We build spraying machines for contract sprayers and farm co-operatives who treat small or sloping fields from a pickup.
They now ask for a four-rotor spraying drone with a folding frame, flown by a pilot at the field's edge.

1. It carries 20 litres (20 kg) of spray liquid.
2. With a full tank it hovers for at least 7 minutes on one battery.
3. It takes the pack we already stock: 14 cells, 51.8 V, 20 Ah, 8 kg. The body is 210 × 89 × 272 mm, with a guide groove down each narrow side, and with the plug and two latches on one broad side.
4. Take-off mass is 55 kg at most. Full thrust is at least 1.6 times the take-off weight.
5. It sprays up to 8 litres a minute.
6. One person folds it by hand, without tools, into a space 1.0 m long, 1.0 m wide and 0.9 m high.
7. Tank and battery come out in the field without tools, and go back in with gloves on.
8. Everything between the landing gear stands at least 150 mm clear of the ground, for stubble.
9. It works in fertiliser and pesticide mist, and is hosed down every evening: IP65.
10. It follows planned rows and holds its height over the crop. The pilot sees ahead, at dusk too.
11. An electrical fault in the spraying gear must not take the flight control with it.
12. We plan 2,000 machines a year.

We assemble in our own hall, with machining, sheet metal and bonding on site. Long-standing suppliers provide castings, forgings, pressings, extrusions, plastic and rubber mouldings, composites, electronics and surface treatment.

## Design

**What the rotors must lift**

My dry budget is 28 kg, so 48 kg at take-off. An early count of all the pieces comes nearer 30 and 50, so I size for 50 kg: 490 N, or 122 N a rotor.

Rotor size decides the hover time. A 944 mm rotor sweeps 0.70 m² and takes 4.4 N m at 3,000 rpm, which is 1.38 kW at the shaft. The four draw 30 A each, and with the rest the machine takes 130 A. Seven minutes then use 130 × 7/60 = 15.2 Ah. A 760 mm rotor would fold smaller, but the power for a given thrust goes up as the diameter goes down, by 24 per cent here. Seven minutes would then take about 18.5 of the 20 Ah. I keep the large rotor and put the motors on a 1,760 mm diagonal. That leaves 300 mm between tips.

At 4,000 rpm a rotor gives 217 N. I add a tenth for gusts and design each arm for 240 N.

**Where the liquid goes**

The tank is the heaviest thing aboard and it empties in flight. Hung wholly under the frame, it would push the frame up by the 156 mm of its body that now stands above the beams, and the folded machine would pass 0.9 m. So it drops through the frame. Its shoulders rest on two side beams, and its belly hangs between the legs. Its middle is 14 mm ahead of the rotor centre, with the battery behind it. If the full machine balances on the rotor centre, emptying the tank moves its centre of mass by only 20 × 14/30 = 9 mm.

The tank is rotationally moulded HDPE, 3 mm thick, with ribs across its flat walls. Such a moulding scatters, so the two turn-buttons that hold it down stand 1.5 mm clear of their ledges. Rubber cones centre the belly. The filler collar and the three necks underneath are HDPE too, and are spin-welded on.

The frame is two layers of 3 mm 5052 plate, 60 mm apart, on 6063 box beams and four 6061 corner blocks. Laser cutting and sawn extrusions suit 2,000 sets. At full load an arm puts 240 × 0.629 = 151 N m into its block, or 2.4 kN into each plate. Screws in clearance holes would creep under that, so each block has two 4 mm dowels per plate. If one takes two thirds of that, 1.6 kN, it bears on the plate with 1,600/(4 × 3) = 133 MPa. The dowel holes are reamed through both pieces together, so a frame's plates, blocks and side beams stay a set.

**Four long arms in one metre**

The two hinge pins on a side are about 405 mm apart, but each arm is about 620 mm long from its hinge. Folded flat, the arms would collide. I lean each hinge pin 12° about the arm and 6° along it. A front arm then swings back through 135° and climbs at 19°, while a rear arm swings forward and descends, so each side makes a Z. Nylon forks on the side beams catch the tubes behind rubber buffers.

The arm is a 40 × 1.5 mm carbon tube. Where it leaves its socket it sees 240 × 460/1,683 = 66 MPa.

The lock matters more. At the joint's face the moment is 240 × 0.514 = 123 N m. A toggle latch opposite the pin would leave the pin to hold its own side of the joint shut, and all the pin's play would show at the rotor. I use a union nut instead. A sleeve with a 53 × 4 mm trapezoidal thread draws the socket's flange against the root, and the pin only guides. Four turns free it. A spring plunger drops into one of 18 holes, so it can't work loose. Roots, sockets and sleeves are A380 die castings, turned where they fit. The tube is bonded into its socket and clocked by two rivets.

**Rotor and blades**

| | Needed | Available |
|---|---|---|
| Hover torque | 4.4 N m | 4.6 N m rated |
| Torque at 4,000 rpm | 7.8 N m | 9 N m peak |
| Current at 4,000 rpm | 72 A | 80 A controller |

A frameless outrunner drives the hub directly, so there is no gearbox to seal. The shaft runs in two 6001 bearings 19 mm apart. In forward flight the two blades rock the hub with an estimated 14 N m, which is 14/0.019 = 740 N on each bearing. A circlip carries the thrust.

Blades are glass-filled nylon, since 16,000 a year justify a mould. At 11 mm thick a single shot would hold voids, so each is moulded over a core of the same nylon. A 157 g blade pulls 5.1 kN at 4,000 rpm. Its 8 mm shoulder screw takes this in double shear, at 5,100/(2 × 50.3) = 51 MPa. The blades swing in along the arm for stowing.

**Spraying**

A boom with pressure nozzles would need its own fold. A spinning disc under each motor travels with the arm and sits in the downwash. At 2.5 L/min and 15,000 rpm, a 62 mm disc, whose vanes end 30.5 mm from its axis, needs 0.0417 kg/s × 0.0305² m² × 1,571 rad/s = 0.061 N m, and its motor is rated at 0.076. Two bought diaphragm pumps of 5 L/min hang under the nose on rubber. Each feeds the two discs of its side through a flow meter.

**Keeping water out and faults apart**

The hub board sits in the nose and the power board in the tail, under ASA covers on foam gaskets. Rubber wedges on the crossbeams carry the gasket from floor to deck at the four corners. A sealed cover that warms by 20 K would gain 101 × 20/298 = 6.8 kPa and mislead the barometer, so each breathes through a mesh patch into the frame.

Each pump and disc motor has its own fuse. Flight controller, radio link, camera and sensors have four separate 12 V converters, and the link's rail is the controller's spare. An RTK unit, a radar and a camera with two lamps are bought in.

Looms and hoses that have to pass the tank on their way to the arms run in ducts on the side beams. All the arms' lines go out through the hollow hinge fittings. In the tube they lie as a loose helix, whose slack the fold draws out.

**Landing gear**

Four bent 20 mm aluminium legs stand in cast sockets and are clamped to two ground tubes. The lowest fitting, the hose elbow under the tank, is then 182 mm up.

**Building and servicing it**

Plates, blocks and beams come first, then boards and skids, then the decks and the pumps. Hinges, tubes and sleeves follow, then the motor and nozzle units built on the bench. Covers, tank, propellers and battery come last. For service, the soft end cap pulls off so that the motor clamp can slide off the tube. To lift the tank out, you uncouple two hoses and the level plug, pull two plungers and give each keeper half a turn.

**Check against the brief**

1. 20 litres: the tank should hold about 20.4. To be tested by filling; the margin is thin.
2. Hover: met by calculation. 8 minutes take 17 of 20 Ah.
3. Battery: met in size, with 1 mm free on each side. The pack drops into guides behind the tank, and its latches catch the deck. Grooves, plug and latches must still be tried with a stock pack.
4. Mass: 48 to 50 kg against 55 by budget and early count, so not shown until a machine is weighed. Thrust: 4 × 217/490 = 1.77 by calculation; to be tested, because the pack must then give the motors 4 × 72 = 288 A.
5. Spray rate: pumps and discs are each sized for 10 L/min. To be tested with hoses and screens.
6. Folding: met, about 880 mm wide over the stowed blades, 820 long and 790 high.
7. Tank and battery: no tools needed, so met there. Gloved hands on the 12 mm plunger knobs and the level plug are to be tested.
8. Clearance: met, 182 mm.
9. IP65: not met yet. It rests on gaskets, sealant and potted plugs, which dust and hose tests must prove. The breathers' 20 µm mesh lets finer dust in, so a dust-tight membrane must replace it. How castings and seals last in fertiliser and pesticide isn't known yet; soak tests must settle it.
10. Rows and view: to be tested in flight. Height: not met yet, because the radar in the model faces forward and 15° up. It must be turned down on its brace, or a second one must look down.
11. Faults: not met yet, except for a fault that a fuse clears. In the model, spraying gear and flight control still share the hub board, its one 20 A supply fuse and, in each arm, the lead that carries the disc motor's supply beside the rotor motor's CAN pair. Before release the spraying gear must get a board, a supply fuse and arm leads of its own, with isolated signals to the flight control, because a short from that supply to the CAN pair could bring down a loaded machine. Whether the nose and the hinges have room for them has to be worked out.
12. Volume: open. Moulds, dies and extrusions suit it, but our hall's hours per machine have to be worked out.

Weak spots that stay open:
- With a full tank the motors hover within 5 per cent of their rated torque. Above 52 kg they would pass it, so they must prove themselves in a heat run or give way to larger ones.
- Nothing on the machine holds a stowed rotor from turning, so four loose foam holders for the road must come in its box, one for each rotor. They aren't in the model yet.
- The tank can lift about 2 mm before its keepers stop it. If it knocks in flight, they need rubber faces.
- There is no wired stop button. The pilot disarms by radio, and the battery's switch cuts every drive. The risk assessment must decide whether that is enough.
- The blades' freedom from flutter to 4,800 rpm, 1.2 times their top speed, is an estimate. A spin test must confirm it with damp blades, because nylon softens as it takes up water.

design.py (build123d, millimetres) builds the pieces and their assembly, and ends with product, the parts list, where each made piece names the folder of its shop programs. Part 1 of 5:

FILE: design.py
"""Folding four-rotor spraying drone with a 20 litre tank. The nose points to -y, the machine's left side to +x."""

import functools
import math
from collections import namedtuple

from build123d import *


# ---------------------------------------------------------------- axes and links
ARM_Z = 472  # arm axes above the ground
ARM_TURNS = (-45, 45, 135, 225)  # front left, rear left, rear right, front right
HINGE_R, MOTOR_R = 322, 880  # from the centre along each arm
HINGE_OFFSET, FOLD = 36, 135  # the pin stands beside the tube
HINGE_ROLL, HINGE_SKEW = 12, 6  # it leans about and along the arm, so that the arms of each side fold into a Z
NOZZLE_X = -14  # nozzle axis from the rotor axis
TUBE_D, TUBE_WALL, TUBE_END = 40, 1.5, 43  # the tube ends beyond the rotor axis
GLUE_GAP = 0.1

# ---------------------------------------------------------------- frame
PLATE_T, SHEET_T, BEND_R = 3, 2, 3
BEAM_W, BEAM_H, BEAM_WALL, BEAM_R = 25, 60, 1.8, 1
END_RIB, SIDE_RIB, SIDE_RIB_Z = (8.5, 7), (7, 6), 17  # width and depth of the ribs inside the beams that take the screws
FLOOR_Z, DECK_Z = ARM_Z - BEAM_H / 2 - PLATE_T, ARM_Z + BEAM_H / 2  # undersides of the lower and upper plates
FLOOR_TOP, DECK_TOP = FLOOR_Z + PLATE_T, DECK_Z + PLATE_T
SIDE_X, SIDE_L, SIDE_SCREWS = 165.5, 270, (107, 124)
CROSS_Y, CROSS_L, CROSS_SCREWS = 207.5, 326, (112, 140)
LOOM_HOLES, LOOM_D = (-84, -54, 0, 54, 84), 24  # cable ways through the crossbeams
BREATHER_X, BREATHER_HOLE, BREATHER_D, BREATHER_T = 120, 10, 19, 0.3  # each cover breathes through its crossbeam into the shelter of the frame, so that the barometer reads the outside air
BLOCK_R, BLOCK_L, BLOCK_W, BLOCK_END, BLOCK_SIDE, BLOCK_LEAD_IN = 251, 58, 62, 11, 6, 0.6  # corner blocks, along the arm
BLOCK_KEYS = (-(BLOCK_L - BLOCK_END) / 2, (BLOCK_L - BLOCK_END) / 2)
BLOCK_SCREWS = [(x, y) for x in BLOCK_KEYS for y in (23, -23)]
# Dowels, ISO 2338, locate blocks and side beams on the plates; one bears a flange's 1.6 kN at peak thrust with 133 MPa
# Their holes are drilled and reamed through both pieces together, with the anodised frame screwed up on its jig; its pieces then stay a set
DOWEL_D, DOWEL_L, BLOCK_DOWELS, SIDE_DOWEL = 4, 8, [(x, -13) for x in BLOCK_KEYS], sum(SIDE_SCREWS) / 2
DOWEL_SEAT = 3.98  # the dowels are pressed into blocks and beams; a second reamer opens the plates' holes to a push fit
LEAD_HOLE = (12, 24.5)  # antenna leads leave the block here
ANTENNA, ANTENNA_STUD = (188, -174), 8
BAY_FRONT, BAY_SIDE, DECK_END = 108.5, 80, 228.5  # edges of the plates round the tank
KEEPER_IN, KEEPER_W, KEEPER_T, KEEPER_CATCH, KEEPER_PIVOT = 131, 24, 6, 20, (6, 8)  # turn-buttons on shoulder screws hold the tank down
WASHERS = {6: (6.4, 12, 1.6), 8: (8.4, 16, 1.6)}  # ISO 7089: bore, width, thickness
KEEPER_Z = FLOOR_TOP - KEEPER_PIVOT[1] + WASHERS[6][2]
CONE_D, CONE_H, CONE_SQUEEZE, CONE_Y = 20, 15, 0.5, 86  # rubber cones on the floors bear on the four bevels of the tank's belly
DUCT_L, DUCT_W, DUCT_Z = 130, 13, (-15.5, 26.5)  # keeps the looms clear of the tank
PLUNGER_THREAD, PLUNGER_PIN, PLUNGER_REACH, PLUNGER_STROKE, PLUNGER_HOLE = (6, 6), 3, 5, 5.5, 3.3  # the index plungers of arm locks and keepers
HOLDER_Y, HOLDER_T, HOLDER_WEB, HOLDER_RIB = 114, 18, 2.6, 2.4
HOLDER_FOOT, HOLDER_SCREW = (3.2, 42, 56), (15, SIDE_RIB_Z)
CLIP_R, CLIP_WALL, CLIP_OUT, CLIP_MOUTH, CLIP_LEAN, CLIP_FLARE, CLIP_TIP = 21.2, 4.2, 34, 42.4, 5, 20, 15
BUFFER_D, BUFFER_L, BUFFER_AT = 8, 8, (8, 22.8)  # rubber catches in the jaws, which the tube squeezes by 1.2 each as it passes

# ---------------------------------------------------------------- landing gear
LEG_TOP, SKID = (154, 151), (250, 364)  # x and y of a leg at the frame and where it would meet the ground tube's axis
LEG_D, LEG_WALL, LEG_BEND, LEG_START, LEG_BOLT = 20, 2, 55, 12, 30
FOAM_D, FOAM_UP = 38, 37
SKID_Z, COUPLER_Y, COUPLER_L, COUPLER_BAND, COUPLER_EAR = FOAM_D / 2, 196, 44, 13, 14
BRACE_D, BRACE_WALL, BRACE_AT = 16, 1.5, 215  # along the leg
TEE_RING, TEE_L, TEE_SCREWS, TEE_GAP, TEE_BOSS = 28, 44, (17, 34), 24, 12.5
SLIT = 1.5
SOCKET_T, SOCKET_D, SOCKET_L, SOCKET_BOLT_R, SOCKET_STOCK = 4, 28, 42, 194, 0.4  # leg socket
SOCKET_FLANGE = [(184, 8), (222, 33), (238, 33)]  # half its outline, along and across the arm

# ---------------------------------------------------------------- arm fold; x along the arm from the pin, y toward the pin
SPIGOT_D, SPIGOT_FIT, ROOT_D = 46, 45.96, 50
ROOT_SHOULDER, ROOT_START = BLOCK_R + BLOCK_L / 2 - HINGE_R, BLOCK_R - BLOCK_L / 2 - HINGE_R
ROOT_BORE, ROOT_WAY, ROOT_STEP, ROOT_FLAT = (38.4, 37), (41, 42.6), -37, 17  # the flat gives the root's screws their thread
PIN_D, BUSH_D, BUSH_L, KNUCKLE_D, KNUCKLE_H, LUG_T = 8, 10, 10, 17, 26, 6.5
LUG_IN = KNUCKLE_H / 2 + 0.4
LUG_OUT = LUG_IN + LUG_T
# The sleeve is a union nut: it screws onto the root and draws the socket's flange against the root's end, so that the pin carries no thrust.
# The joint is closed by its form, not by preload: the peak 123 N m is 3.6 kN on the butt above and on lip and thread below, under 60 MPa
BUTT, LOCK_THREAD, LOCK_PITCH, LOCK_FROM, UNLOCK = 44, 53, 4, 27, 16
LOCK_DEPTH, LOCK_PLAY, LOCK_FLOOR, LOCK_ANGLE = 1.4, 0.15, 1.7, 30  # a stub trapezoidal thread, right-handed
FLANGE_D, TUBE_START, SOCKET_OD, SOCKET_END, SOCKET_BORE, STRAP_IN = 49.6, 50, 45.2, 98, 37, 12
SLEEVE_D, SLEEVE_FROM, SLEEVE_TO, SLEEVE_RIBS = 57, 29, 93, 8
LIP_BORE, LIP_TO, DRAG_RING, DRAG_AT, DRAG_GROOVE = SOCKET_OD + 0.4, 68, (45, 2), 55, (48.6, 3)  # an O-ring keeps dirt from the thread, and the open sleeve in its place
INDEX_AT, INDEX_HOLES, INDEX_PAD, INDEX_R = 76, 18, (12, 32), 31.55  # a plunger on the sleeve drops into a ring of holes in the socket, so that the sleeve can't unscrew
RELIEF_W, RELIEF_DEEP, RELIEF_RAMP = 4.6, 0.5, 1.6  # those holes lie in a shallow groove with a lead-in on each side, so that the O-ring passes their edges unsqueezed
RIVET_D, RIVET_AT, RIVET_HEAD, RIVET_SUNK = 4, 88, 7, 0.3  # two flush rivets clock the tube, so that the rotor stands upright, and back up its glue
TUBE_L = MOTOR_R + TUBE_END - HINGE_R - TUBE_START

# ---------------------------------------------------------------- motor unit; from the rotor axis and the arm axis
CLAMP_X, CLAMP_D, CLAMP_TOP, CLAMP_FLAT = (-52, 20), 48, 22.5, 21
BAND_X, BAND_W, BAND_H, BAND_RISE, BAND_R = (-28, 14), 8, 18, 2, 4  # the raised bands on the clamp's sides
EAR_W, EAR_GAP, EAR_CUT, EAR_Z, EAR_SCREWS, PAD_Z, PAD_T, PAD_W = 9, 3, 2, -27, (-43, 13), -37, 4, 40
LEAD_X, LEAD_D, HOSE_HOLE = -28, 20, 14  # cable ways out of the tube
LID_SCREWS = [(x, y) for x in (-46, 12) for y in (15.5, -15.5)]
BOX_X, BOX_W, BOX_WALL, BOX_Z, BOX_ROOF = (-77, 48), 58, 2.5, CLAMP_TOP + PLATE_T, 45
BOX_SCREWS = [(x, y) for x in (BOX_X[0] + 5.2, BOX_X[1] - 5.2) for y in (BOX_W / 2 - 5.2, 5.2 - BOX_W / 2)]
MOTOR_D, BASE_T, PHASE_X, PHASE_HOLE = 104, 3, 26, 11
BOX_RIB, BOX_FINS, BOX_FIN_PITCH, BOX_FIN = (5, 6), 7, 7, (2, 4)  # thickness and height of the rib at the box's inner end, and of the cooling fins behind it
STATOR_D, STATOR_BORE, STATOR_Z, STATOR_H, SLOTS, MAGNETS = 96, 36, 55, 20, 36, 42
SHAFT_D, BEARING_D, BEARING_SEAT, BEARING_W, BEARING_Z = 12, 28, 27.98, 8, (48, 67)  # 6001 in an N7 seat
YOKE_Z, YOKE_BORE, BELL_Z, BELL_T, BELL_VENTS, VENT_HOLE = 49.5, 101, 83, 3, 8, 15
HUB_RIB, HUB_BLEND, HUB_RIB_BLEND = 4, 1, 1.5  # ribs with round roots tie the bell's screw bosses to its hub, which the blades rock once a turn in forward flight
RIM_SLOTS, RIM_SLOT = 16, (10, 6, 1.7)  # round the bell's upper edge: width, length and depth
PRELOAD_GAP, FACE_STOCK = 1.2, 0.4  # a wave spring, 2.2 high when free, takes up the stack from the shaft's head to its circlip and preloads both bearings
HUB_Z, HUB_T, HUB_TOP_T, HUB_L, HUB_W, HUB_D, HUB_PCD, PILOT_D, SPACER_D = 90, 6, 3, 98, 30, 44, 30, 16, 8
# A blade of 157 g pulls 5.1 kN at 4,000 rpm. Its eye turns on a steel sleeve, at 52 MPa with the notch, half of what damp nylon bears.
# A fitted shoulder screw holds the sleeve in double shear, at 51 MPa, and bears on the cover with 106 MPa.
BLADE_PIVOT, EYE_D, ROOT_W, WASHER_D, WASHER_T, PIVOT_D, PIVOT_SCREW = 36, 40, 36, 28, 1, 14, (8, 25)
HUB_GAP, WAVE_GAP = 15, 0.8  # a wave washer, 0.5 thick and 2.5 high when free, presses each blade's root between its two friction washers
ROOT_T = HUB_GAP - 2 * WASHER_T - WAVE_GAP
BLADE_Z = HUB_Z + HUB_T + WASHER_T + ROOT_T / 2
BLADE_GATE, CORE_GATE, GATE_PAD = (6, 4), (4, 2.6), 0.4  # each gate is cut off on a pad at the eye
# Blade sections: distance from the pivot, leading and trailing edge, pitch, thickness, thickness at the edges, and how far the section is an oval and not yet an aerofoil.
# They are thick near the nose, so that a damp blade (E 6, G 1.5 GPa) is free of flutter to 4,800 rpm, 1.2 times its top speed
BLADE_ROWS = [(0, 18, -18, 0, 11, 2.8, 1), (12, 18, -18, 0, 11, 2.8, 1), (24, 18, -18, 0, 11, 2.8, 1), (38, 18, -21, 3, 11, 2.4, 0.8), (54, 20, -31, 9, 10.2, 1.8, 0.4),
              (72, 24, -45, 14, 9.5, 1.2, 0.1), (96, 26, -52, 15, 9, 0.9, 0), (130, 25, -50, 14.5, 8.6, 0.9, 0), (180, 22, -45, 12.5, 7.8, 0.9, 0), (240, 18, -39, 10.5, 6.6, 0.9, 0),
              (300, 15, -32, 9, 5.4, 0.9, 0), (360, 12, -25, 7.5, 4.2, 0.9, 0), (408, 9, -20, 6.5, 3.2, 0.9, 0), (436, 7, -17, 5.5, 2.6, 0.9, 0)]
# One shot of that thickness would hold voids, so the blade is moulded over a core of the same nylon, which pips hold in the middle of the mould
# The core at each of the blade's sections but the last two: leading and trailing edge, thickness, and height above the chord
CORE_ROWS = [(14.5, -14.5, 4.4, 0), (14.5, -14.5, 4.4, 0), (14.5, -14.5, 4.4, 0), (14.5, -16, 4.4, 0.3), (16.5, -20, 4.4, 0.8), (20, -23, 4.4, 1.1),
             (22, -22, 4.2, 1.2), (21, -20, 4, 1.2), (18, -16, 3.5, 1.1), (14, -11, 2.7, 1.1), (11, -7, 2.2, 0.9), (9, -3, 1.7, 0.6)]
CORE_EYE, CORE_EDGE, PIP_D, PIP_STAGGER, PIP_ROWS = (34, 4.5), 1.2, 4, 4, (6, 8, 10)
# Share of the chord, and of the full thickness there; last, the share of the thickness that lies above the chord
AEROFOIL = [(0, 0), (0.06, 0.66), (0.22, 1), (0.55, 0.56), (1, 0)], 0.8
OVAL = [(0, 0), (0.14, 0.7), (0.5, 1), (0.86, 0.7), (1, 0)], 0.5
CAP_X, CAP_D, CAP_STRETCH, DRAIN_X, DRAIN_Z = (31, 63), 45, 0.6, 52, -34  # end cap: soft, and pushed on, so that the clamp can come off

# ---------------------------------------------------------------- nozzle; heights from the arm axis
DAMPER_D, DAMPER_H, DAMPERS = 10, 15, (19, 14)
MOUNT_Z, MOUNT_T = PAD_Z - DAMPER_H, 3.5
STALK_D, STALK_WALL, STALK_Z = 20, 1.5, (-148, -42)
CONE_TOP, SHELL_TOP, SHELL_FLOOR, SHELL_D, SHELL_WALL = -134, -165, -197, 40, 2
HEAD_D, HEAD_RIM, HEAD_RIBS, DISC_D, DISC_Z, VANES = 85, -213, 8, 62, -222, 18
SHELL_SCREW_R, SHELL_SCREW_Z, CHANNEL_R, CHANNEL_Z, WEEP_D = 15.9, -204, 15.9, (-209, -170), 2
# The disc's motor brings 2.5 L/min to the rim's speed at 15,000 rpm with 0.061 N m, and turns in a lip seal
SPINNER_D, SPINNER_L, SPINNER_SHAFT, SPINNER_SCREW_R, LIP_SEAL = 24, 26, 4, 9, (8, 2)

# ---------------------------------------------------------------- covers; heights from the top of the floor plates
COVER_WALL, COVER_R, COVER_DRAFT, GASKET_T = 2.2, 7, 1.5, 2.7
COVER_RIM, COVER_STEP = GASKET_T, BEAM_H + PLATE_T + GASKET_T  # the skirt stands on the floor's gasket, the rest on the deck's
STEP_Y, STEP_LEAN = 231, 4  # where the skirt ends, beside the corner blocks
WEDGE_X, WEDGE_Y, WEDGE_T, WEDGE_R = 168, CROSS_Y + BEAM_W / 2, 8, 0.5  # there a wedge on the crossbeam closes the corner, and carries the gasket from the floor up to the deck
NOSE_Y, CANOPY_BACK = -332, -116
CANOPY_RIM = [(72, NOSE_Y, 120), (135, -323, 42), (171, -238, 14), (171, -166, 8), (134, CANOPY_BACK, 8)]  # x, y, radius
CANOPY_CREASE, CANOPY_SHOULDER, CANOPY_ROOF, CANOPY_CROWN = 68, 85, 124, 520
SPINE_W, SPINE_FOOT, SPINE_BROW, SPINE_KNEE, SPINE_TOP, KNEE_Y = 45, 65, 100, 152, 157, -234
SPINE_R, SPINE_BLEND, CREASE_R = 14, 10, 4.2
TAIL_Y, TAIL_FRONT, TAIL_TOP = 326, 197, 101
TAIL_RIM = [(60, TAIL_Y), (136, 312), (169, 250), (169, 226), (154, TAIL_FRONT)]  # the rear face
CANOPY_TAB, TAIL_TAB, TAB_T = (146, -124), (125, 190), 2.5
PANEL_W, PANEL_H, PANEL_R, PANEL_LAP, PANEL_FOOT, PANEL_SCREW = 88, 84, 16, 4, 4, (18, 14)

# ---------------------------------------------------------------- tank; y from its middle, z from the top of the side beams
TANK_Y, TANK_WALL, TANK_R, TANK_BLEND, TANK_DRAFT = -14, 3, 9, 3, 1.5
TANK_W, TANK_DEEP, TANK_TOP = 182, 93, 156  # half width, half depth
BELLY_W, BELLY_DEEP, BELLY_FLOOR, BELLY_BEVEL, SADDLE = 137, 91, -230, (24, 30), 42
ARCH_W, ARCH_TOP, ARCH_DEEP = 40, -165, 14  # the recess in the belly's front
# Ribs across the front and rear walls leave panels 75 high at most, so that the full tank bulges by about 1 mm
TANK_RIBS, RIB_W, RIB_DEEP, RIB_FLANK, RIB_R = {-1: (-22, -86), 1: (-22, -86, -156)}, 12, 10, 30, 5
SUMP_X, SUMP_FLOOR = 89, -260
HANDLE, HANDLE_T, HANDLE_H = [(-150, 132), (-99, 200), (18, 200), (100, 140)], 30, 23
NECK_AT, NECK_LEAN, NECK_FOOT, NECK_L = (128, 174), 35, 2, 31  # along the filler's axis
# The filler's collar, M110 x 4, and the three necks below, M64 x 3, are threaded on the lathe and spin-welded to the tank
NECK_D, NECK_BORE, OUTLET_D, OUTLET_BORE, OUTLET_L = 110, 80, 64, 40, 19
FILLER_PITCH, NECK_PITCH, NECK_NOSE, NECK_PILOT = 4, 3, 3, 3
OUTLET_Z, GAUGE_Z = SUMP_FLOOR - OUTLET_L, BELLY_FLOOR - OUTLET_L
GROOVE_PLAY = 1.5  # under each keeper, so that it turns in however the tank has shrunk
GROOVE_Z, GROOVE_H = KEEPER_Z - DECK_Z - GROOVE_PLAY, 16  # for the keepers
COLLAR_D, COLLAR_LEDGE, TETHER_Y = 118, NECK_FOOT + 3, 6
FILLER_WALL, FILLER_D, VENT_D, STRAINER_L, STRAINER_T = 2.8, 134, 5, 50, 2
FILLER_SEAL, FILLER_GAP, FILLER_SEAL_BORE = 3.5, 2.4, 103  # the foam seal when free and under the cap; it is stretched over the plug
FILLER_DECK = NECK_L + FILLER_GAP
GRIP_L, GRIP_W, GRIP_H = 106, 28, 24  # the bar on the filler cap
SPOUT_Z, SPOUT_D, ELBOW_DROP, ELBOW_L = -22, 10, 9, 34  # the outlet cap's spout lies on its axis, and an elbow swivels on it toward the pump
SCREEN_T, BEAD_BITE, BEAD_D = 2, 0.4, (54, 57)  # a narrow bead on the neck squeezes the screen's washer with a hand's torque

# ---------------------------------------------------------------- battery, pumps, sensors and boards
BATTERY_W, BATTERY_Y, BATTERY_Z = 210, (83, 172), (276, 548)
GUIDE_Y, GUIDE_W, GUIDE_DEEP = sum(BATTERY_Y) / 2, 14, 5
FOOT_H, FOOT_TAPER, FUNNEL = 24, 12, (28, 40)  # the battery's tapered foot and the flared mouths of its grooves find the well from 5 mm aside
WELL_W, WELL_Y, WELL_DEEP, BAR_W, BAR_T = 104, (89, 158), 38, 16, 10  # room for a gloved hand round its handle
CRADLE_W, CRADLE_FLANGE, CRADLE_SCREW = 56, 125, (118.5, 16)
BATTERY_GAP, LATCH_BARB, LATCH_PLAY = 1, 2.8, 0.8  # each latch springs against the deck's edge, and its barb reaches 1.8 under it
PLUG_W, PLUG_Z, PLUG_SCREW = 76, 500, (31, SIDE_RIB_Z)
BRACKET_W, BRACKET_Y, BRACKET_LOW, BRACKET_MOUNTS = 246, (-252, -170), 348, [(x, y) for x in (55, -55) for y in (-240, -182)]
BRACKET_TOP = FLOOR_Z - DAMPER_H
PUMP_X, PUMP_Y, PUMP_Z, PUMP_SCREWS = 91, -236, 366, [(y, z) for y in (-226, -186) for z in (376, 356)]
SUCTION_D, DELIVERY_D, BRANCH_D, PORT_WALL = 12, 8, 6, 3  # the hoses, each in a push-in port of its size
METER_Y, METER_Z, METER_SCREW, METER_PORT = -186, 403, 12, 7
CAMERA_Y, CAMERA_Z, CAMERA_LUG, CAMERA_SCREW_Z, CAMERA_HANGER = -284, 388, 28, 414, (-292, -262)
RADAR_TILT, RADAR_SCREW, SADDLE_T = 15, (19, 14), 3
AVIONICS_Y, AVIONICS_X, AVIONICS_EAR = -161, 86, 29
HUB_BOARD_T, POWER_BOARD_T, BOARD_CORNER, STANDOFF_H = 1.6, 4, 3, 8
POWER_Y, POWER_BOARD, HUB_Y, HUB_BOARD, BOARD_INSET = 266, (150, 66), -270, (160, 76), 5
POWER_PLUGS = {"plus": (13.5, 6), "minus": (-13.5, 6), "rear left": (62, 8), "front left": (39, 8), "front right": (-39, 8), "rear right": (-62, 8), "nose": (28, 26)}
TERMINAL, BOOT_WALL, MAIN_LEAD = (20, 14), 1.5, 10.5  # width and height of the battery leads' terminals, which stand under rubber boots
HUB_PLUGS = {"rear left": (69, -16), "front left": (53, -16), "left pump": (39, -16), "left meter": (27, -16), "level": (14, -16), "radar": (1, -16), "battery": (-13, -16),
             "right meter": (-27, -16), "right pump": (-39, -16), "front right": (-53, -16), "rear right": (-69, -16), "supply": (26, 3),
             "camera": (58, -30), "positioning": (29, -30), "controller": (9, -30), "controller 2": (-14, -29), "radio": (-29, -30)}
PEG_D, PEG_AT = 3.2, (-8.4, -2.1)  # the polarising peg of the second controller socket, a Mini-Universal MATE-N-LOK header, from its place
DECK_WAYS, FLOOR_WAYS, NOSE_WAYS = [[(x, y), (-x, y)] for x, y in ((44, -130), (86, -127), (92, -285))]  # cable ways
DECK_SLOT, FLOOR_SLOT, NOSE_HOLE = (40, 16), (54, 20), 14


# ---------------------------------------------------------------- sketches and shapes that many pieces share

UP = (Align.CENTER, Align.CENTER, Align.MIN)
DOWN = (Align.CENTER, Align.CENTER, Align.MAX)
SIDES = (1, -1)
BELOW = (0, 0, -1)


def sin(angle):
    return math.sin(math.radians(angle))


def cos(angle):
    return math.cos(math.radians(angle))


def tan(angle):
    return math.tan(math.radians(angle))


def level(z):
    return Plane.XY.offset(z)


def polar(r, angle):
    return r * cos(angle), r * sin(angle)


def four(x, y):
    return [(a * x, b * y) for a in SIDES for b in SIDES]


def both(points):
    """The points and their mirror images in x, in order round an outline."""
    return [*points, *[(-p[0], *p[1:]) for p in reversed(points) if p[0]]]


def outline(points, plane=Plane.XY, radius=0):
    """A polygon with rounded corners; a point's third number is a radius of its own."""
    area = sum(a[0] * b[1] - a[1] * b[0] for a, b in zip(points, [*points[1:], points[0]]))
    with BuildSketch(plane) as sketch:
        Polygon(*[p[:2] for p in (points if area > 0 else points[::-1])], align=None)
        for x, y, *own in points:
            if own or radius:
                fillet(sketch.vertices().sort_by_distance((x, y))[0], own[0] if own else radius)
    return sketch.sketch


def oblong(x0, x1, y0, y1, plane=Plane.XY, radius=0):
    return outline([(x0, y0), (x1, y0), (x1, y1), (x0, y1)], plane, radius)


def discs(d, places=((0, 0),), plane=Plane.XY):
    with BuildSketch(plane) as sketch:
        with Locations(*places):
            Circle(d / 2)
    return sketch.sketch


def stadium(length, width, plane=Plane.XY, at=(0, 0), turn=0):
    with BuildSketch(plane) as sketch:
        with Locations(at):
            SlotOverall(length, width, rotation=turn)
    return sketch.sketch


def turned(points, radius=0):
    """A solid of revolution about z, from its (radius, z) section."""
    with BuildPart() as part:
        revolve(outline(points, Plane.XZ, radius), Axis.Z)
    return part.part


def turned_x(points):
    """A solid of revolution about x, from its (radius, x) section."""
    with BuildPart() as part:
        revolve(outline([(x, r) for r, x in points]), Axis.X)
    return part.part


def rod(d, start, way, length):
    return Solid.make_cylinder(d / 2, length, Plane(start, z_dir=way))


def bore(d, start, way, depth, point=118):
    """What a drill takes out: the full diameter to that depth, and its point."""
    return Plane(start, z_dir=way) * turned([(0, 0), (d / 2, 0), (d / 2, depth), (0, depth + d / 2 / tan(point / 2))])


def facets(triangles, inside):
    """Planes through each three corners and through their mirror images in x; they face away from the point inside."""
    planes = []
    for corners in triangles:
        for side in SIDES:
            a, b, c = (Vector(side * x, y, z) for x, y, z in corners)
            normal = (b - a).cross(c - a).normalized()
            if side > 0 or abs(normal.X) > 1e-6:
                planes.append(Plane(a, z_dir=normal if normal.dot(a - Vector(inside)) > 0 else -normal))
    return planes


def faceted(planes, radius, wall=0):
    """The solid behind the planes, every edge rounded. With a wall: the room inside it."""
    with BuildPart() as part:
        Box(2000, 2000, 2000)
        for plane in planes:
            split(bisect_by=plane.offset(-radius), keep=Keep.BOTTOM)
        offset(amount=radius - wall, kind=Kind.ARC)
    return part.part


def seat(at, way=(0, 0, 1)):
    """A place whose z axis points that way."""
    return Location(Plane(at, z_dir=way))


PITCH = {2: 0.4, 3: 0.5, 4: 0.7, 5: 0.8, 6: 1}
# A drilled hole. kind: "plain", "ream" (right through), "dowel" (reamed to that depth), "tap" (tapped right through) or "blind" (tapped to that depth); sink: its countersink's diameter
Drilled = namedtuple("Drilled", "at way d depth kind sink", defaults=["plain", 0])


def drill_depth(hole):
    return hole.depth + 3 * PITCH[hole.d] * (hole.kind == "blind") if hole.kind in ("tap", "blind") else hole.depth


def drilled(holes):
    """What the holes take out of a piece."""
    cuts = []
    for hole in holes:
        if hole.kind == "blind":
            cuts.append(rod(hole.d, hole.at, hole.way, hole.depth) + bore(hole.d - PITCH[hole.d], hole.at, hole.way, drill_depth(hole)))
        else:
            cuts.append(bore(hole.d, hole.at, hole.way, hole.depth))
        if hole.sink:
            cuts.append(Solid.make_cone(hole.sink / 2, 0, hole.sink / 2, Plane(hole.at, z_dir=hole.way)))
    return cuts


def down(places, z, d, depth, kind="plain"):
    return [Drilled((x, y, z), (0, 0, -1), d, depth, kind) for x, y in places]


def post(d, at, z0, z1, draft=1.0):
    """A round boss or core pin along z, d across at z0, that narrows toward z1."""
    return Solid.make_cone(d / 2, d / 2 - abs(z1 - z0) * tan(draft), abs(z1 - z0), Plane((*at, z0), z_dir=(0, 0, z1 - z0)))


def handed(shape, hand):
    """A shape as it is, or its mirror image in z."""
    return shape if hand > 0 else mirror(shape, Plane.XY, mode=Mode.PRIVATE)


def tube(d, wall, length):
    """A length of round tube along z."""
    with BuildPart() as part:
        Cylinder(d / 2, length, align=UP)
        Cylinder(d / 2 - wall, length, align=UP, mode=Mode.SUBTRACT)
    return part.part


def diagonal(r, across=0):
    """x and y of a point of the rear left corner: r along the arm, across to its left."""
    return (r - across) * cos(45), (r + across) * sin(45)


# ---------------------------------------------------------------- where the arms stand

ARMS = [Pos(0, 0, ARM_Z) * Rot(0, 0, turn) for turn in ARM_TURNS]
OUTWARD = (0, 180, 0, 180)  # turns an arm's +y to the machine's side
HANDS = (1, 1, -1, -1)  # the left arms' fittings, and their mirror images
HINGES = [arm * Pos(HINGE_R, 0, 0) * Rot(flip + hand * HINGE_ROLL, 0, 0) for arm, flip, hand in zip(ARMS, OUTWARD, HANDS)]
PIN = {hand: Pos(0, HINGE_OFFSET, 0) * Rot(0, hand * HINGE_SKEW, 0) for hand in SIDES}
MOTORS = [arm * Pos(MOTOR_R, 0, 0) for arm in ARMS]
NOZZLES = [motor * Pos(NOZZLE_X, 0, 0) for motor in MOTORS]
BLOCKS = [arm * Pos(BLOCK_R, 0, 0) * Rot(flip, 0, 0) for arm, flip in zip(ARMS, OUTWARD)]
CORNERS = ((1, -1), (1, 1), (-1, 1), (-1, -1))  # the signs of x and y for each arm


def point(place, x=0, y=0, z=0):
    return tuple((place * Pos(x, y, z)).position)


def heading(place, x=0, y=0, z=0):
    return tuple((Vector(point(place, x, y, z)) - place.position).normalized())


def clip_centre():
    """Where the folded front left arm passes its holder, from the side beam's outer face and the arm axis."""
    folded = HINGES[0] * PIN[1] * Rot(0, 0, FOLD) * PIN[1].inverse()
    way = Vector(heading(folded, x=1))
    centre = folded.position + way * ((HOLDER_Y - folded.position.Y) / way.Y)
    return centre.X - SIDE_X - BEAM_W / 2, centre.Z - ARM_Z


# ---------------------------------------------------------------- frame

def rib_holes(places, way, d=5, kind="tap"):
    """Holes through the rib in a beam's top (1) or bottom (-1)."""
    return [Drilled((x, y, way * BEAM_H / 2), (0, 0, -way), d, END_RIB[1] + 1, kind) for x, y in places]


SIDE_BEAM_HOLES = [
    *[hole for way in SIDES for hole in rib_holes([(0, end * y) for y in SIDE_SCREWS for end in SIDES], way)],
    *rib_holes([(0, 0)], -1),
    *rib_holes([(0, end * KEEPER_CATCH) for end in SIDES], -1, PLUNGER_HOLE, "plain"),  # the keeper's plunger locks it shut and open
    *[Drilled((BEAM_W / 2, way * HOLDER_Y + y, z), (-1, 0, 0), 4, SIDE_RIB[1] + 1, "tap") for way in SIDES for y, z in four(*HOLDER_SCREW)],
]
SIDE_DOWEL_HOLES = [hole for way in SIDES for hole in rib_holes([(0, end * SIDE_DOWEL) for end in SIDES], way, DOWEL_SEAT, "ream")]
CROSSBEAM_HOLES = [
    *[hole for way in SIDES for hole in rib_holes([(side * x, 0) for x in CROSS_SCREWS for side in SIDES], way)],
    *[Drilled((x, -BEAM_W / 2, 0), (0, 1, 0), LOOM_D, BEAM_W + 1) for x in LOOM_HOLES],
    Drilled((BREATHER_X, -BEAM_W / 2, 0), (0, 1, 0), BREATHER_HOLE, BEAM_W + 1),
    *[Drilled((x, -BEAM_W / 2, z), (0, 1, 0), 4, SIDE_RIB[1] + 1, "tap") for x, z in four(*PLUG_SCREW)],
]


def beam_profile(plane=Plane.XY):
    """One extrusion for all four beams; the side with the two ribs is +x."""
    x, y = BEAM_W / 2, BEAM_H / 2
    with BuildSketch() as void:
        Rectangle(BEAM_W - 2 * BEAM_WALL, BEAM_H - 2 * BEAM_WALL)
        for way in SIDES:
            add(oblong(-END_RIB[0] / 2, END_RIB[0] / 2, way * (y - END_RIB[1]), way * y), mode=Mode.SUBTRACT)
            add(oblong(x - SIDE_RIB[1], x, way * SIDE_RIB_Z - SIDE_RIB[0] / 2, way * SIDE_RIB_Z + SIDE_RIB[0] / 2), mode=Mode.SUBTRACT)
        fillet(void.vertices(), BEAM_R)
    with BuildSketch(plane) as sketch:
        RectangleRounded(BEAM_W, BEAM_H, BEAM_R)
        add(void.sketch, mode=Mode.SUBTRACT)
    return sketch.sketch


def make_side_beam():
    with BuildPart() as part:
        extrude(beam_profile(Plane.XZ), SIDE_L / 2, both=True)
        add(drilled(SIDE_BEAM_HOLES + SIDE_DOWEL_HOLES), mode=Mode.SUBTRACT)
    return part.part


def make_crossbeam():
    with BuildPart() as part:
        extrude(beam_profile(Plane((0, 0, 0), x_dir=(0, -1, 0), z_dir=(-1, 0, 0))), CROSS_L, both=True)
        for side in SIDES:  # mitres that butt against the corner blocks
            split(bisect_by=Plane((side * CROSS_L / 2, 0, 0), z_dir=(side, -1, 0)), keep=Keep.BOTTOM)
        add(drilled(CROSSBEAM_HOLES), mode=Mode.SUBTRACT)
    return part.part


BLOCK_HOLES = [
    *[Drilled((x, y, way * BEAM_H / 2), (0, 0, -way), 5, 12.5, "blind") for x, y in BLOCK_SCREWS for way in SIDES],
    *[Drilled((x, BLOCK_W / 2, 0), (0, -1, 0), 5.5, 10) for x in BLOCK_KEYS],
    *[Drilled((-BLOCK_L / 2, LEAD_HOLE[0], way * LEAD_HOLE[1]), (1, 0, 0), 4, BLOCK_END + 1) for way in SIDES],
]
BLOCK_DOWEL_HOLES = [Drilled((x, y, way * BEAM_H / 2), (0, 0, -way), DOWEL_SEAT, DOWEL_L - PLATE_T + 1.5, "dowel") for x, y in BLOCK_DOWELS for way in SIDES]


def block_profile():
    with BuildSketch() as sketch:
        RectangleRounded(BLOCK_L, BLOCK_W, 1)
        RectangleRounded(BLOCK_L - 2 * BLOCK_END, BLOCK_W - 2 * BLOCK_SIDE, 3, mode=Mode.SUBTRACT)
    return sketch.sketch


def make_corner_block():
    r, end = SPIGOT_D / 2, BLOCK_L / 2
    with BuildPart() as part:
        extrude(block_profile(), BEAM_H / 2, both=True)
        add(turned_x([(0, -end), (r, -end), (r, end - BLOCK_LEAD_IN), (r + BLOCK_LEAD_IN, end), (0, end)]), mode=Mode.SUBTRACT)
        add(drilled(BLOCK_HOLES + BLOCK_DOWEL_HOLES), mode=Mode.SUBTRACT)
    return part.part


def corner_edge(way):
    """The plates' edge round the corner block and along the side beam."""
    outer = SIDE_X + BEAM_W / 2
    points = [diagonal(BLOCK_R + BLOCK_L / 2, BLOCK_W / 2), diagonal(BLOCK_R + BLOCK_L / 2, -BLOCK_W / 2), (outer, outer - BLOCK_W * cos(45)), (outer, BAY_SIDE)]
    return [(x, way * y) for x, y in points]


def bay_edge(way):
    """The plates' edge toward the tank, or round the battery, its guide grooves and its socket."""
    if way < 0:
        return [(SIDE_X - BEAM_W / 2, -BAY_FRONT)]
    side, tongue, back, half = BATTERY_W / 2 + BATTERY_GAP, BATTERY_W / 2 + BATTERY_GAP - GUIDE_DEEP, BATTERY_Y[1] + BATTERY_GAP, GUIDE_W / 2 - 0.5
    return [(side, BAY_SIDE), (side, GUIDE_Y - half), (tongue, GUIDE_Y - half), (tongue, GUIDE_Y + half), (side, GUIDE_Y + half),
            (side, back), (PLUG_W / 2 + 3, back), (PLUG_W / 2 + 3, CROSS_Y - BEAM_W / 2)]


def beside_belly(way, y, gap):
    """The point at that y from the tank's middle that stands so far off the bevel of its belly."""
    a, b = BELLY_BEVEL
    return BELLY_W - a + (BELLY_DEEP - y) * a / b + gap * math.hypot(a, b) / b, TANK_Y + way * y


def floor_bay_edge(way):
    """A floor has a wing for each of the tank's pads."""
    inner, tip, end = SIDE_X - BEAM_W / 2, CONE_Y - CONE_D / 2, BAY_SIDE - TANK_Y if way > 0 else BAY_FRONT + TANK_Y
    return [(inner, way * BAY_SIDE), (inner, TANK_Y + way * tip), beside_belly(way, tip, 3), beside_belly(way, end, 3), *bay_edge(way) * (way > 0)]


def tank_pads(way):
    return mirrored(*beside_belly(way, CONE_Y, CONE_D / 2 - CONE_SQUEEZE))


def frame_dowels(way):
    """x and y of the plates' dowels at one end: in the two corner blocks, and in the side beams."""
    blocks = [point(block, x, y)[:2] for block, corner in zip(BLOCKS, CORNERS) if corner[1] == way for x, y in BLOCK_DOWELS]
    return [*blocks, *mirrored(SIDE_X, way * SIDE_DOWEL)]


def frame_screws(way):
    """x and y of the plates' screws at one end: into the corner blocks, and into the beams."""
    blocks = [diagonal(BLOCK_R + x, y) for x, y in BLOCK_SCREWS]
    beams = [*[(SIDE_X, y) for y in SIDE_SCREWS], *[(x, CROSS_Y) for x in CROSS_SCREWS]]
    return [[(side * x, way * y) for side in SIDES for x, y in places] for places in (blocks, beams)]


def board_screws(size, y=0):
    return [(a, y + b) for a, b in four(size[0] / 2 - BOARD_INSET, size[1] / 2 - BOARD_INSET)]


def panel_screws(y):
    return [(side * PANEL_SCREW[0], y - math.copysign(PANEL_SCREW[1], y)) for side in SIDES]


def mirrored(x, y):
    return [(x, y), (-x, y)]


ANTENNAS = mirrored(*ANTENNA)
AVIONICS_SCREWS = [(x, AVIONICS_Y + way * AVIONICS_EAR) for x in (AVIONICS_X, -AVIONICS_X) for way in SIDES]
CAMERA_SCREWS = [(0, CAMERA_HANGER[0] + 7), (0, CAMERA_HANGER[1] - 7)]
CRADLE_SCREWS = [(x, GUIDE_Y + y) for x, y in four(*CRADLE_SCREW)]
SOCKET_BOLT = diagonal(SOCKET_BOLT_R)
CLINCH = {4: (5.4, 7.9, 2), 6: (8.7, 11, 4)}  # self-clinching nuts, for threads larger than the plates are thick: shank, body, height


def clinch_holes(places, d):
    return down(places, PLATE_T, CLINCH[d][0], PLATE_T + 1)


def dowel_holes(way):
    return down(frame_dowels(way), PLATE_T, DOWEL_D, PLATE_T + 1, "ream")


FRONT_FLOOR_HOLES = [*clinch_holes(ANTENNAS, 6), *clinch_holes([*BRACKET_MOUNTS, *CAMERA_SCREWS], 4), *down(board_screws(HUB_BOARD, HUB_Y), PLATE_T, 3, 4, "tap")]
REAR_FLOOR_HOLES = [*clinch_holes(CRADLE_SCREWS, 4), *down(board_screws(POWER_BOARD, POWER_Y), PLATE_T, 3, 4, "tap")]
FRONT_DECK_HOLES = [*clinch_holes(ANTENNAS, 6), *clinch_holes(mirrored(*CANOPY_TAB), 4), *down(AVIONICS_SCREWS, PLATE_T, 3, 4, "tap")]
REAR_DECK_HOLES = clinch_holes(mirrored(*TAIL_TAB), 4)


def floor_outline(way):
    """A floor plate as the laser cuts it; way is -1 for the nose and 1 for the tail."""
    rim, end = (CANOPY_RIM, NOSE_Y) if way < 0 else (TAIL_RIM, TAIL_Y)
    with BuildSketch() as sketch:
        add(outline(both([*[(x + 1, y + way, *own) for x, y, *own in rim[:3]], *corner_edge(way), *floor_bay_edge(way)]), radius=1.5))
        add(discs(4.5, tank_pads(way)), mode=Mode.SUBTRACT)
        add(discs(5.5, [*sum(frame_screws(way), []), *mirrored(SOCKET_BOLT[0], way * SOCKET_BOLT[1])]), mode=Mode.SUBTRACT)
        add(discs(3.4, panel_screws(end)), mode=Mode.SUBTRACT)
        if way < 0:
            add(discs(NOSE_HOLE, NOSE_WAYS), mode=Mode.SUBTRACT)
            with Locations(*FLOOR_WAYS):
                SlotOverall(*FLOOR_SLOT, mode=Mode.SUBTRACT)
    return sketch.sketch


def deck_outline(way):
    with BuildSketch() as sketch:
        add(outline(both([(diagonal(BLOCK_R + BLOCK_L / 2, BLOCK_W / 2)[0] - 4, way * DECK_END), *corner_edge(way), *bay_edge(way)]), radius=1.5))
        add(discs(5.5, sum(frame_screws(way), [])), mode=Mode.SUBTRACT)
        if way < 0:
            with Locations(*DECK_WAYS):
                SlotOverall(*DECK_SLOT, mode=Mode.SUBTRACT)
    return sketch.sketch


def plate(sketch, thickness, holes=()):
    with BuildPart() as part:
        extrude(sketch, thickness)
        if holes:
            add(drilled(holes), mode=Mode.SUBTRACT)
    return part.part


def make_front_floor():
    return plate(floor_outline(-1), PLATE_T, FRONT_FLOOR_HOLES + dowel_holes(-1))


def make_rear_floor():
    return plate(floor_outline(1), PLATE_T, REAR_FLOOR_HOLES + dowel_holes(1))


def make_front_deck():
    return plate(deck_outline(-1), PLATE_T, FRONT_DECK_HOLES + dowel_holes(-1))


def make_rear_deck():
    return plate(deck_outline(1), PLATE_T, REAR_DECK_HOLES + dowel_holes(1))


KEEPER_HOLES = [*down([(0, 0)], KEEPER_T, KEEPER_PIVOT[0] + 0.1, KEEPER_T + 1), *down([(0, KEEPER_CATCH)], KEEPER_T, PLUNGER_THREAD[0], KEEPER_T + 2, "tap")]


def keeper_outline():
    """The tongue points at the tank, and the arm with the plunger lies under the beam."""
    reach, arm = SIDE_X - KEEPER_IN, 16
    with BuildSketch() as sketch:
        add(stadium(reach + KEEPER_W / 2, KEEPER_W, at=((KEEPER_W / 2 - reach) / 2, 0)))
        add(stadium(KEEPER_CATCH + arm, arm, at=(0, KEEPER_CATCH / 2), turn=90))
    return sketch.sketch


def make_tank_keeper():
    return plate(keeper_outline(), KEEPER_T, KEEPER_HOLES)


def bent_strip(points, y0, y1):
    """Sheet bent along y; the points are the corners of its middle line in x and z."""
    with BuildPart() as part:
        with BuildSketch(Plane.XZ.offset(-y1)):
            with BuildLine():
                FilletPolyline(*points, radius=BEND_R + SHEET_T / 2)
            trace(line_width=SHEET_T)
        extrude(amount=y1 - y0)
    return part.part


CRADLE_DROP = FLOOR_Z - BATTERY_Z[0] + SHEET_T
CRADLE_LINE = [(-CRADLE_FLANGE, CRADLE_DROP - SHEET_T / 2), (-BATTERY_W / 2 - 2, CRADLE_DROP - SHEET_T / 2), (-BATTERY_W / 2 - 2, SHEET_T / 2)]
CRADLE_LINE += [(-x, z) for x, z in reversed(CRADLE_LINE)]
CRADLE_WINDOW = (140, 26)


def make_battery_cradle():
    with BuildPart() as part:
        add(bent_strip(CRADLE_LINE, -CRADLE_W / 2, CRADLE_W / 2))
        extrude(discs(4.5, four(*CRADLE_SCREW), level(CRADLE_DROP)), -SHEET_T, mode=Mode.SUBTRACT)
        extrude(stadium(*CRADLE_WINDOW), SHEET_T, mode=Mode.SUBTRACT)
    return part.part


def channel_line(width, height):
    """The middle line of a channel that hangs from z = 0, by its outside sizes."""
    x, z = (width - SHEET_T) / 2, -SHEET_T / 2
    return [(-x, -height), (-x, z), (x, z), (x, -height)]


BRACKET_LINE = channel_line(BRACKET_W, BRACKET_TOP - BRACKET_LOW)
BRACKET_SLOTS = [((-228, 401), 22, 12), ((-194, 401), 22, 12), ((-211, 387), 56, 6)]  # y and z, length and width
METER_SCREWS = [(side * PUMP_X + x, METER_Y) for side in SIDES for x in (METER_SCREW, -METER_SCREW)]


def make_pump_bracket():
    cheeks = Plane((0, 0, -BRACKET_TOP), x_dir=(0, 1, 0), z_dir=(1, 0, 0))
    with BuildPart() as part:
        add(bent_strip(BRACKET_LINE, *BRACKET_Y))
        extrude(discs(4.5, [*BRACKET_MOUNTS, *METER_SCREWS]), -SHEET_T, mode=Mode.SUBTRACT)
        extrude(discs(4.5, PUMP_SCREWS, cheeks), BRACKET_W, both=True, mode=Mode.SUBTRACT)
        for at, length, width in BRACKET_SLOTS:
            extrude(stadium(length, width, cheeks, at), BRACKET_W, both=True, mode=Mode.SUBTRACT)
    return part.part


HANGER_LINE = channel_line(CAMERA_LUG + 2 * SHEET_T, FLOOR_Z - CAMERA_SCREW_Z + 6)
HANGER_Y = sum(CAMERA_HANGER) / 2


def make_camera_hanger():
    with BuildPart() as part:
        add(bent_strip(HANGER_LINE, *CAMERA_HANGER))
        extrude(discs(4.5, CAMERA_SCREWS), -SHEET_T, mode=Mode.SUBTRACT)
        extrude(discs(4.5, [(HANGER_Y, CAMERA_SCREW_Z - FLOOR_Z)], Plane.YZ), CAMERA_LUG, both=True, mode=Mode.SUBTRACT)
    return part.part


CLIP = Pos(*clip_centre()) * Rot(0, 0, CLIP_LEAN)
BUFFERS = [point(CLIP, BUFFER_AT[0], way * BUFFER_AT[1])[:2] for way in SIDES]

def make_arm_holder():
    """A ribbed fork. Its seat is waisted, because the folded arm crosses it at a slope."""
    (foot_t, foot_w, foot_h), half = HOLDER_FOOT, HOLDER_T / 2
    spot = lambda r, angle: point(CLIP, *polar(r, angle))[:2]
    jaws = [point(CLIP, CLIP_TIP, way * (CLIP_OUT - 4))[:2] for way in (-1, 1)]
    plan = outline([(1, 2 - foot_h / 2), spot(CLIP_OUT, 268), *jaws, spot(CLIP_OUT + 1, 110), spot(CLIP_OUT, 144), (1, foot_h / 2 - 2)])
    with BuildSketch() as pockets:
        add(plan)
        offset(amount=-HOLDER_RIB)
        add(discs(BUFFER_D + 2 * HOLDER_RIB - 1, BUFFERS), mode=Mode.SUBTRACT)
        with Locations(CLIP):
            Circle(CLIP_R + CLIP_WALL, mode=Mode.SUBTRACT)
            with Locations((BUFFER_AT[0] - 3, 0)):
                Rectangle(40, 80, align=(Align.MIN, Align.CENTER), mode=Mode.SUBTRACT)
            with Locations(Rot(0, 0, 46)):
                with Locations((-61, 0)):
                    Rectangle(122, HOLDER_RIB, mode=Mode.SUBTRACT)
                with Locations((-58, 0), (-90, 0), (-122, 0)):
                    Rectangle(HOLDER_RIB, 200, mode=Mode.SUBTRACT)
        add(oblong(-10, foot_t + 0.1, -60, 60), mode=Mode.SUBTRACT)
    flare = half * tan(CLIP_FLARE)
    with BuildPart() as part:
        extrude(plan, half, both=True, taper=1)
        for way in SIDES:
            for cell in pockets.faces():
                if cell.area > 60:
                    extrude(cell.moved(Pos(0, 0, way * half)), half - HOLDER_WEB / 2, dir=(0, 0, -way), taper=1, mode=Mode.SUBTRACT)
        add(CLIP * turned([(0, -half), (CLIP_R + flare, -half), (CLIP_R, 0), (CLIP_R + flare, half), (0, half)]), mode=Mode.SUBTRACT)
        mouth = both([(CLIP_MOUTH / 2 + flare, -half), (CLIP_MOUTH / 2, 0), (CLIP_MOUTH / 2 + flare, half)])
        add(CLIP * extrude(outline(mouth, Plane.YZ), 40, mode=Mode.PRIVATE), mode=Mode.SUBTRACT)
        extrude(discs(BUFFER_D, BUFFERS), half, both=True, mode=Mode.SUBTRACT)
        extrude(oblong(-1, foot_t, -foot_h / 2, foot_h / 2), foot_w / 2, both=True, taper=0.6)
        split(bisect_by=Plane.YZ, keep=Keep.TOP)
        extrude(discs(4.5, four(*HOLDER_SCREW[::-1]), Plane.YZ), foot_t, mode=Mode.SUBTRACT)
    return part.part


# ---------------------------------------------------------------- landing gear

LEG_RUN = Vector(SKID[0] - LEG_TOP[0], SKID[1] - LEG_TOP[1], SKID_Z - FLOOR_Z)
LEG_WAY = LEG_RUN.normalized()  # of the rear left leg, downward
LEG_ANGLE = LEG_WAY.get_angle(Vector(0, -1, 0))
LEG_TANGENT = LEG_BEND * tan(LEG_ANGLE / 2)
LEG_L, FOOT_L = LEG_RUN.length - LEG_TANGENT - LEG_START, SKID[1] - LEG_TANGENT - COUPLER_Y
BRACE_END = Vector(*LEG_TOP, FLOOR_Z) + LEG_WAY * BRACE_AT
BRACE_L, GROUND_L = 2 * (BRACE_END.X - TEE_GAP), 2 * COUPLER_Y - 1


def at_corner(vector, corner):
    return Vector(vector.X * corner[0], vector.Y * corner[1], vector.Z)


def leg_place(corner):
    way = at_corner(LEG_WAY, corner)
    return Location(Plane(at_corner(Vector(*LEG_TOP, FLOOR_Z), corner) + way * LEG_START, x_dir=way, z_dir=way.cross(Vector(0, -corner[1], 0))))


def tee_place(corner):
    inward = Vector(-corner[0], 0, 0)
    return Location(Plane(at_corner(BRACE_END, corner), x_dir=inward, z_dir=at_corner(LEG_WAY, corner).cross(inward)))


def leg_sweep(d, bore_d, start, end):
    """A tube along the leg's line, from start on the straight to end on the foot."""
    with BuildPart() as part:
        with BuildLine() as path:
            straight = Line((start, 0), (LEG_L, 0))
            bend = JernArc(straight @ 1, straight % 1, LEG_BEND, LEG_ANGLE)
            Line(bend @ 1, bend @ 1 + (bend % 1) * end)
        with BuildSketch(Plane.YZ.offset(start)):
            Circle(d / 2)
            Circle(bore_d / 2, mode=Mode.SUBTRACT)
        sweep(path=path.line)
    return part.part


def make_leg():
    with BuildPart() as part:
        add(leg_sweep(LEG_D, LEG_D - 2 * LEG_WALL, 0, FOOT_L))
        extrude(discs(4.2, [(LEG_BOLT - LEG_START, 0)]), LEG_D, both=True, mode=Mode.SUBTRACT)
    return part.part


def make_foam_sleeve():
    return leg_sweep(FOAM_D, LEG_D - 0.6, LEG_L - FOAM_UP, FOOT_L - COUPLER_L / 2 - 1)


def make_ground_tube():
    return tube(LEG_D, LEG_WALL, GROUND_L)


BRACE_HOLES = [Drilled((BRACE_D / 2, 0, z), (-1, 0, 0), 3.4, BRACE_D + 1) for z in (TEE_SCREWS[1] - TEE_GAP, BRACE_L - TEE_SCREWS[1] + TEE_GAP)]


def make_brace():
    with BuildPart() as part:
        add(tube(BRACE_D, BRACE_WALL, BRACE_L))
        add(drilled(BRACE_HOLES), mode=Mode.SUBTRACT)
    return part.part


def leg_socket_axes(hand):
    """The leg's direction and that of its cross bolt, for the rear left socket (1) or its mirror image (-1)."""
    way = at_corner(LEG_WAY, (hand, 1))
    return way, way.cross(Vector(0, -1, 0)).normalized()


def leg_socket_screws(hand):
    return [(hand * (x - LEG_TOP[0]), y - LEG_TOP[1]) for x, y in (*[diagonal(BLOCK_R + x, y) for x, y in BLOCK_SCREWS[:2]], SOCKET_BOLT)]


def leg_socket_holes(hand):
    way, across = leg_socket_axes(hand)
    return [*down(leg_socket_screws(hand), 0, 5.5, SOCKET_T + 0.5), Drilled(tuple(way * LEG_BOLT + across * SOCKET_D / 2), tuple(-across), 4.2, SOCKET_D + 1)]


@functools.cache
def leg_socket_casting(hand):
    leg = Plane((0, 0, 0), z_dir=leg_socket_axes(hand)[0])
    r, seat_r = SOCKET_D / 2, LEG_D / 2 + 0.05
    corners = [diagonal(along, side * across) for side in SIDES for along, across in SOCKET_FLANGE[::side]]
    with BuildPart() as part:
        add(leg * turned([(0, -12), (r + 0.6, -12), (r - 0.35, SOCKET_L), (0, SOCKET_L)]))
        split(bisect_by=level(SOCKET_STOCK), keep=Keep.BOTTOM)
        extrude(outline([(hand * (x - LEG_TOP[0]), y - LEG_TOP[1]) for x, y in corners], level(SOCKET_STOCK), 6), -SOCKET_T - SOCKET_STOCK, taper=32)
        add(leg * turned([(0, -14), (7.6, -14), (8.1, LEG_START), (seat_r, LEG_START), (seat_r + 0.3, SOCKET_L), (0, SOCKET_L)]), mode=Mode.SUBTRACT)
    return part.part


def leg_socket(hand):
    with BuildPart() as part:
        add(leg_socket_casting(hand))
        split(bisect_by=Plane.XY, keep=Keep.BOTTOM)
        add(drilled(leg_socket_holes(hand)), mode=Mode.SUBTRACT)
    return part.part


def make_leg_socket_a():  # rear left and front right
    return leg_socket(1)


def make_leg_socket_b():
    return leg_socket(-1)


def coupler_room():
    """The bore and the slit."""
    with BuildPart() as part:
        add(rod(LEG_D, (-COUPLER_L, 0, 0), (1, 0, 0), 2 * COUPLER_L))
        extrude(oblong(-COUPLER_L, COUPLER_L, 0, 24), SLIT / 2, both=True)
    return part.part


COUPLER_SCREWS, COUPLER_BOSS = mirrored(COUPLER_BAND, COUPLER_EAR), 8


def make_skid_coupler():
    r, end = LEG_D / 2 + 2.6, COUPLER_L / 2
    half = [(0, -end), (r, -end), (r, -COUPLER_BAND - 6), (r + 1.6, -COUPLER_BAND - 5), (r + 1.6, -COUPLER_BAND + 5), (r, -COUPLER_BAND + 6)]
    with BuildPart() as part:
        add(turned_x([*half, *[(a, -x) for a, x in reversed(half)]]))
        for at in COUPLER_SCREWS:
            for way in SIDES:
                add(post(8.4, at, 0, way * COUPLER_BOSS))
                add(post(7.4, at, way * 16, way * COUPLER_BOSS), mode=Mode.SUBTRACT)
        extrude(discs(3.4, COUPLER_SCREWS), 16, both=True, mode=Mode.SUBTRACT)
        add(coupler_room(), mode=Mode.SUBTRACT)
    return part.part


TEE_LEG = Vector(LEG_WAY.X, math.sqrt(1 - LEG_WAY.X**2), 0)  # up the leg, in the tee


@functools.cache
def make_tee_shell_a():
    """One half of the tee that clamps a brace to a leg."""
    with BuildPart() as part:
        add(Plane((0, 0, 0), z_dir=TEE_LEG) * turned([(0, -TEE_RING / 2 - 0.3), (LEG_D / 2 + 3, -TEE_RING / 2), (LEG_D / 2 + 3, TEE_RING / 2), (0, TEE_RING / 2 + 0.3)]))
        add(rod(BRACE_D + 6, (0, 0, 0), (1, 0, 0), TEE_L))
        for x in TEE_SCREWS:
            add(post(8, (x, 0), 6, TEE_BOSS))
        split(bisect_by=level(SLIT / 2), keep=Keep.TOP)
        add(tee_room(), mode=Mode.SUBTRACT)
        extrude(discs(3.4, [(x, 0) for x in TEE_SCREWS]), 16, mode=Mode.SUBTRACT)
    return part.part


def tee_room():
    return rod(LEG_D, -TEE_LEG * TEE_RING, TEE_LEG, 2 * TEE_RING) + rod(BRACE_D, (0, 0, 0), (1, 0, 0), 2 * TEE_L)


def make_tee_shell_b():
    return handed(make_tee_shell_a(), -1)


SADDLE_H = BRACE_D / 2 + SADDLE_T + 0.5


def make_radar_saddle():
    (x, y), r = RADAR_SCREW, BRACE_D / 2 + SADDLE_T
    with BuildPart() as part:
        extrude(oblong(-x - 6, x + 6, -y - 5, y + 5, level(SLIT / 2), 4), SADDLE_T, taper=1)
        add(turned_x([(0, -x - 6.5), (r, -x - 5.5), (r, x + 5.5), (0, x + 6.5)]))
        for at in four(x, y):
            add(post(7.6, at, SLIT / 2, SADDLE_H))
        split(bisect_by=level(SLIT / 2), keep=Keep.TOP)
        add(rod(BRACE_D, (-40, 0, 0), (1, 0, 0), 80), mode=Mode.SUBTRACT)
        add([post(3.6, at, SADDLE_H, SLIT / 2, 0.6) for at in four(x, y)], mode=Mode.SUBTRACT)
    return part.part


# ---------------------------------------------------------------- arm fold

SLEEVE_AT = Pos(SLEEVE_FROM, 0, 0) * Rot(0, 90, 0)
LOCK_CORE, NUT_CORE, NUT_FLOOR = LOCK_THREAD - 2 * LOCK_DEPTH, LOCK_THREAD - 2 * (LOCK_DEPTH - LOCK_PLAY), LOCK_THREAD + 2 * LOCK_PLAY
LOCK_DRAWN = 0.1  # screwed tight, the sleeve's flanks bear on the root's, and the backlash lies behind them


def lock_grooves(floor_d, outward, start, turns):
    """The lock thread's groove, turn by turn along the sleeve's axis; it opens outward (1) or inward (-1)."""
    r, half, rise = floor_d / 2, LOCK_FLOOR / 2, LOCK_DEPTH + 0.6
    wide = half + rise * tan(LOCK_ANGLE / 2)
    with BuildPart() as part:
        with BuildLine() as path:
            Helix(LOCK_PITCH, LOCK_PITCH, r)
        sweep(outline([(r, -half), (r + outward * rise, -wide), (r + outward * rise, wide), (r, half)], Plane.XZ), path.line, is_frenet=True)
    return [Pos(0, 0, start + k * LOCK_PITCH) * part.part for k in range(turns)]


def pin_hole(hand, d, half):
    return Drilled(point(PIN[hand], z=half), heading(PIN[hand], z=-1), d, 2 * half + 1, "ream")


def root_holes(hand):
    keys = [Drilled((BLOCK_R + x - HINGE_R, *polar(SPIGOT_D / 2, -hand * HINGE_ROLL)), (0, *polar(-1, -hand * HINGE_ROLL)), 5, 7.5, "tap") for x in BLOCK_KEYS]
    return [*keys, pin_hole(hand, PIN_D, LUG_OUT + 0.1)]


def root_bores():
    """The cable way, as the two slides of the die form it."""
    with BuildPart() as inner:
        add(turned_x([(0, ROOT_START), (ROOT_BORE[0] / 2, ROOT_START), (ROOT_BORE[1] / 2, ROOT_STEP), (0, ROOT_STEP)]))
        split(bisect_by=Plane((ROOT_START, *polar(ROOT_FLAT, -HINGE_ROLL)), z_dir=(tan(0.7), *polar(1, -HINGE_ROLL))), keep=Keep.BOTTOM)
    return [inner.part, turned_x([(0, ROOT_STEP), (ROOT_WAY[0] / 2, ROOT_STEP), (ROOT_WAY[1] / 2, BUTT + 0.5), (0, BUTT + 0.5)])]


def between_planes(half, lean):
    """A slab square to the pin, whose faces lean toward each other along y; the origin is on the pin."""
    with BuildPart() as part:
        extrude(outline([(y, way * (half + y * tan(lean))) for y, way in ((10, 1), (-HINGE_OFFSET, 1), (-HINGE_OFFSET, -1), (10, -1))], Plane.YZ), 60, both=True)
    return part.part
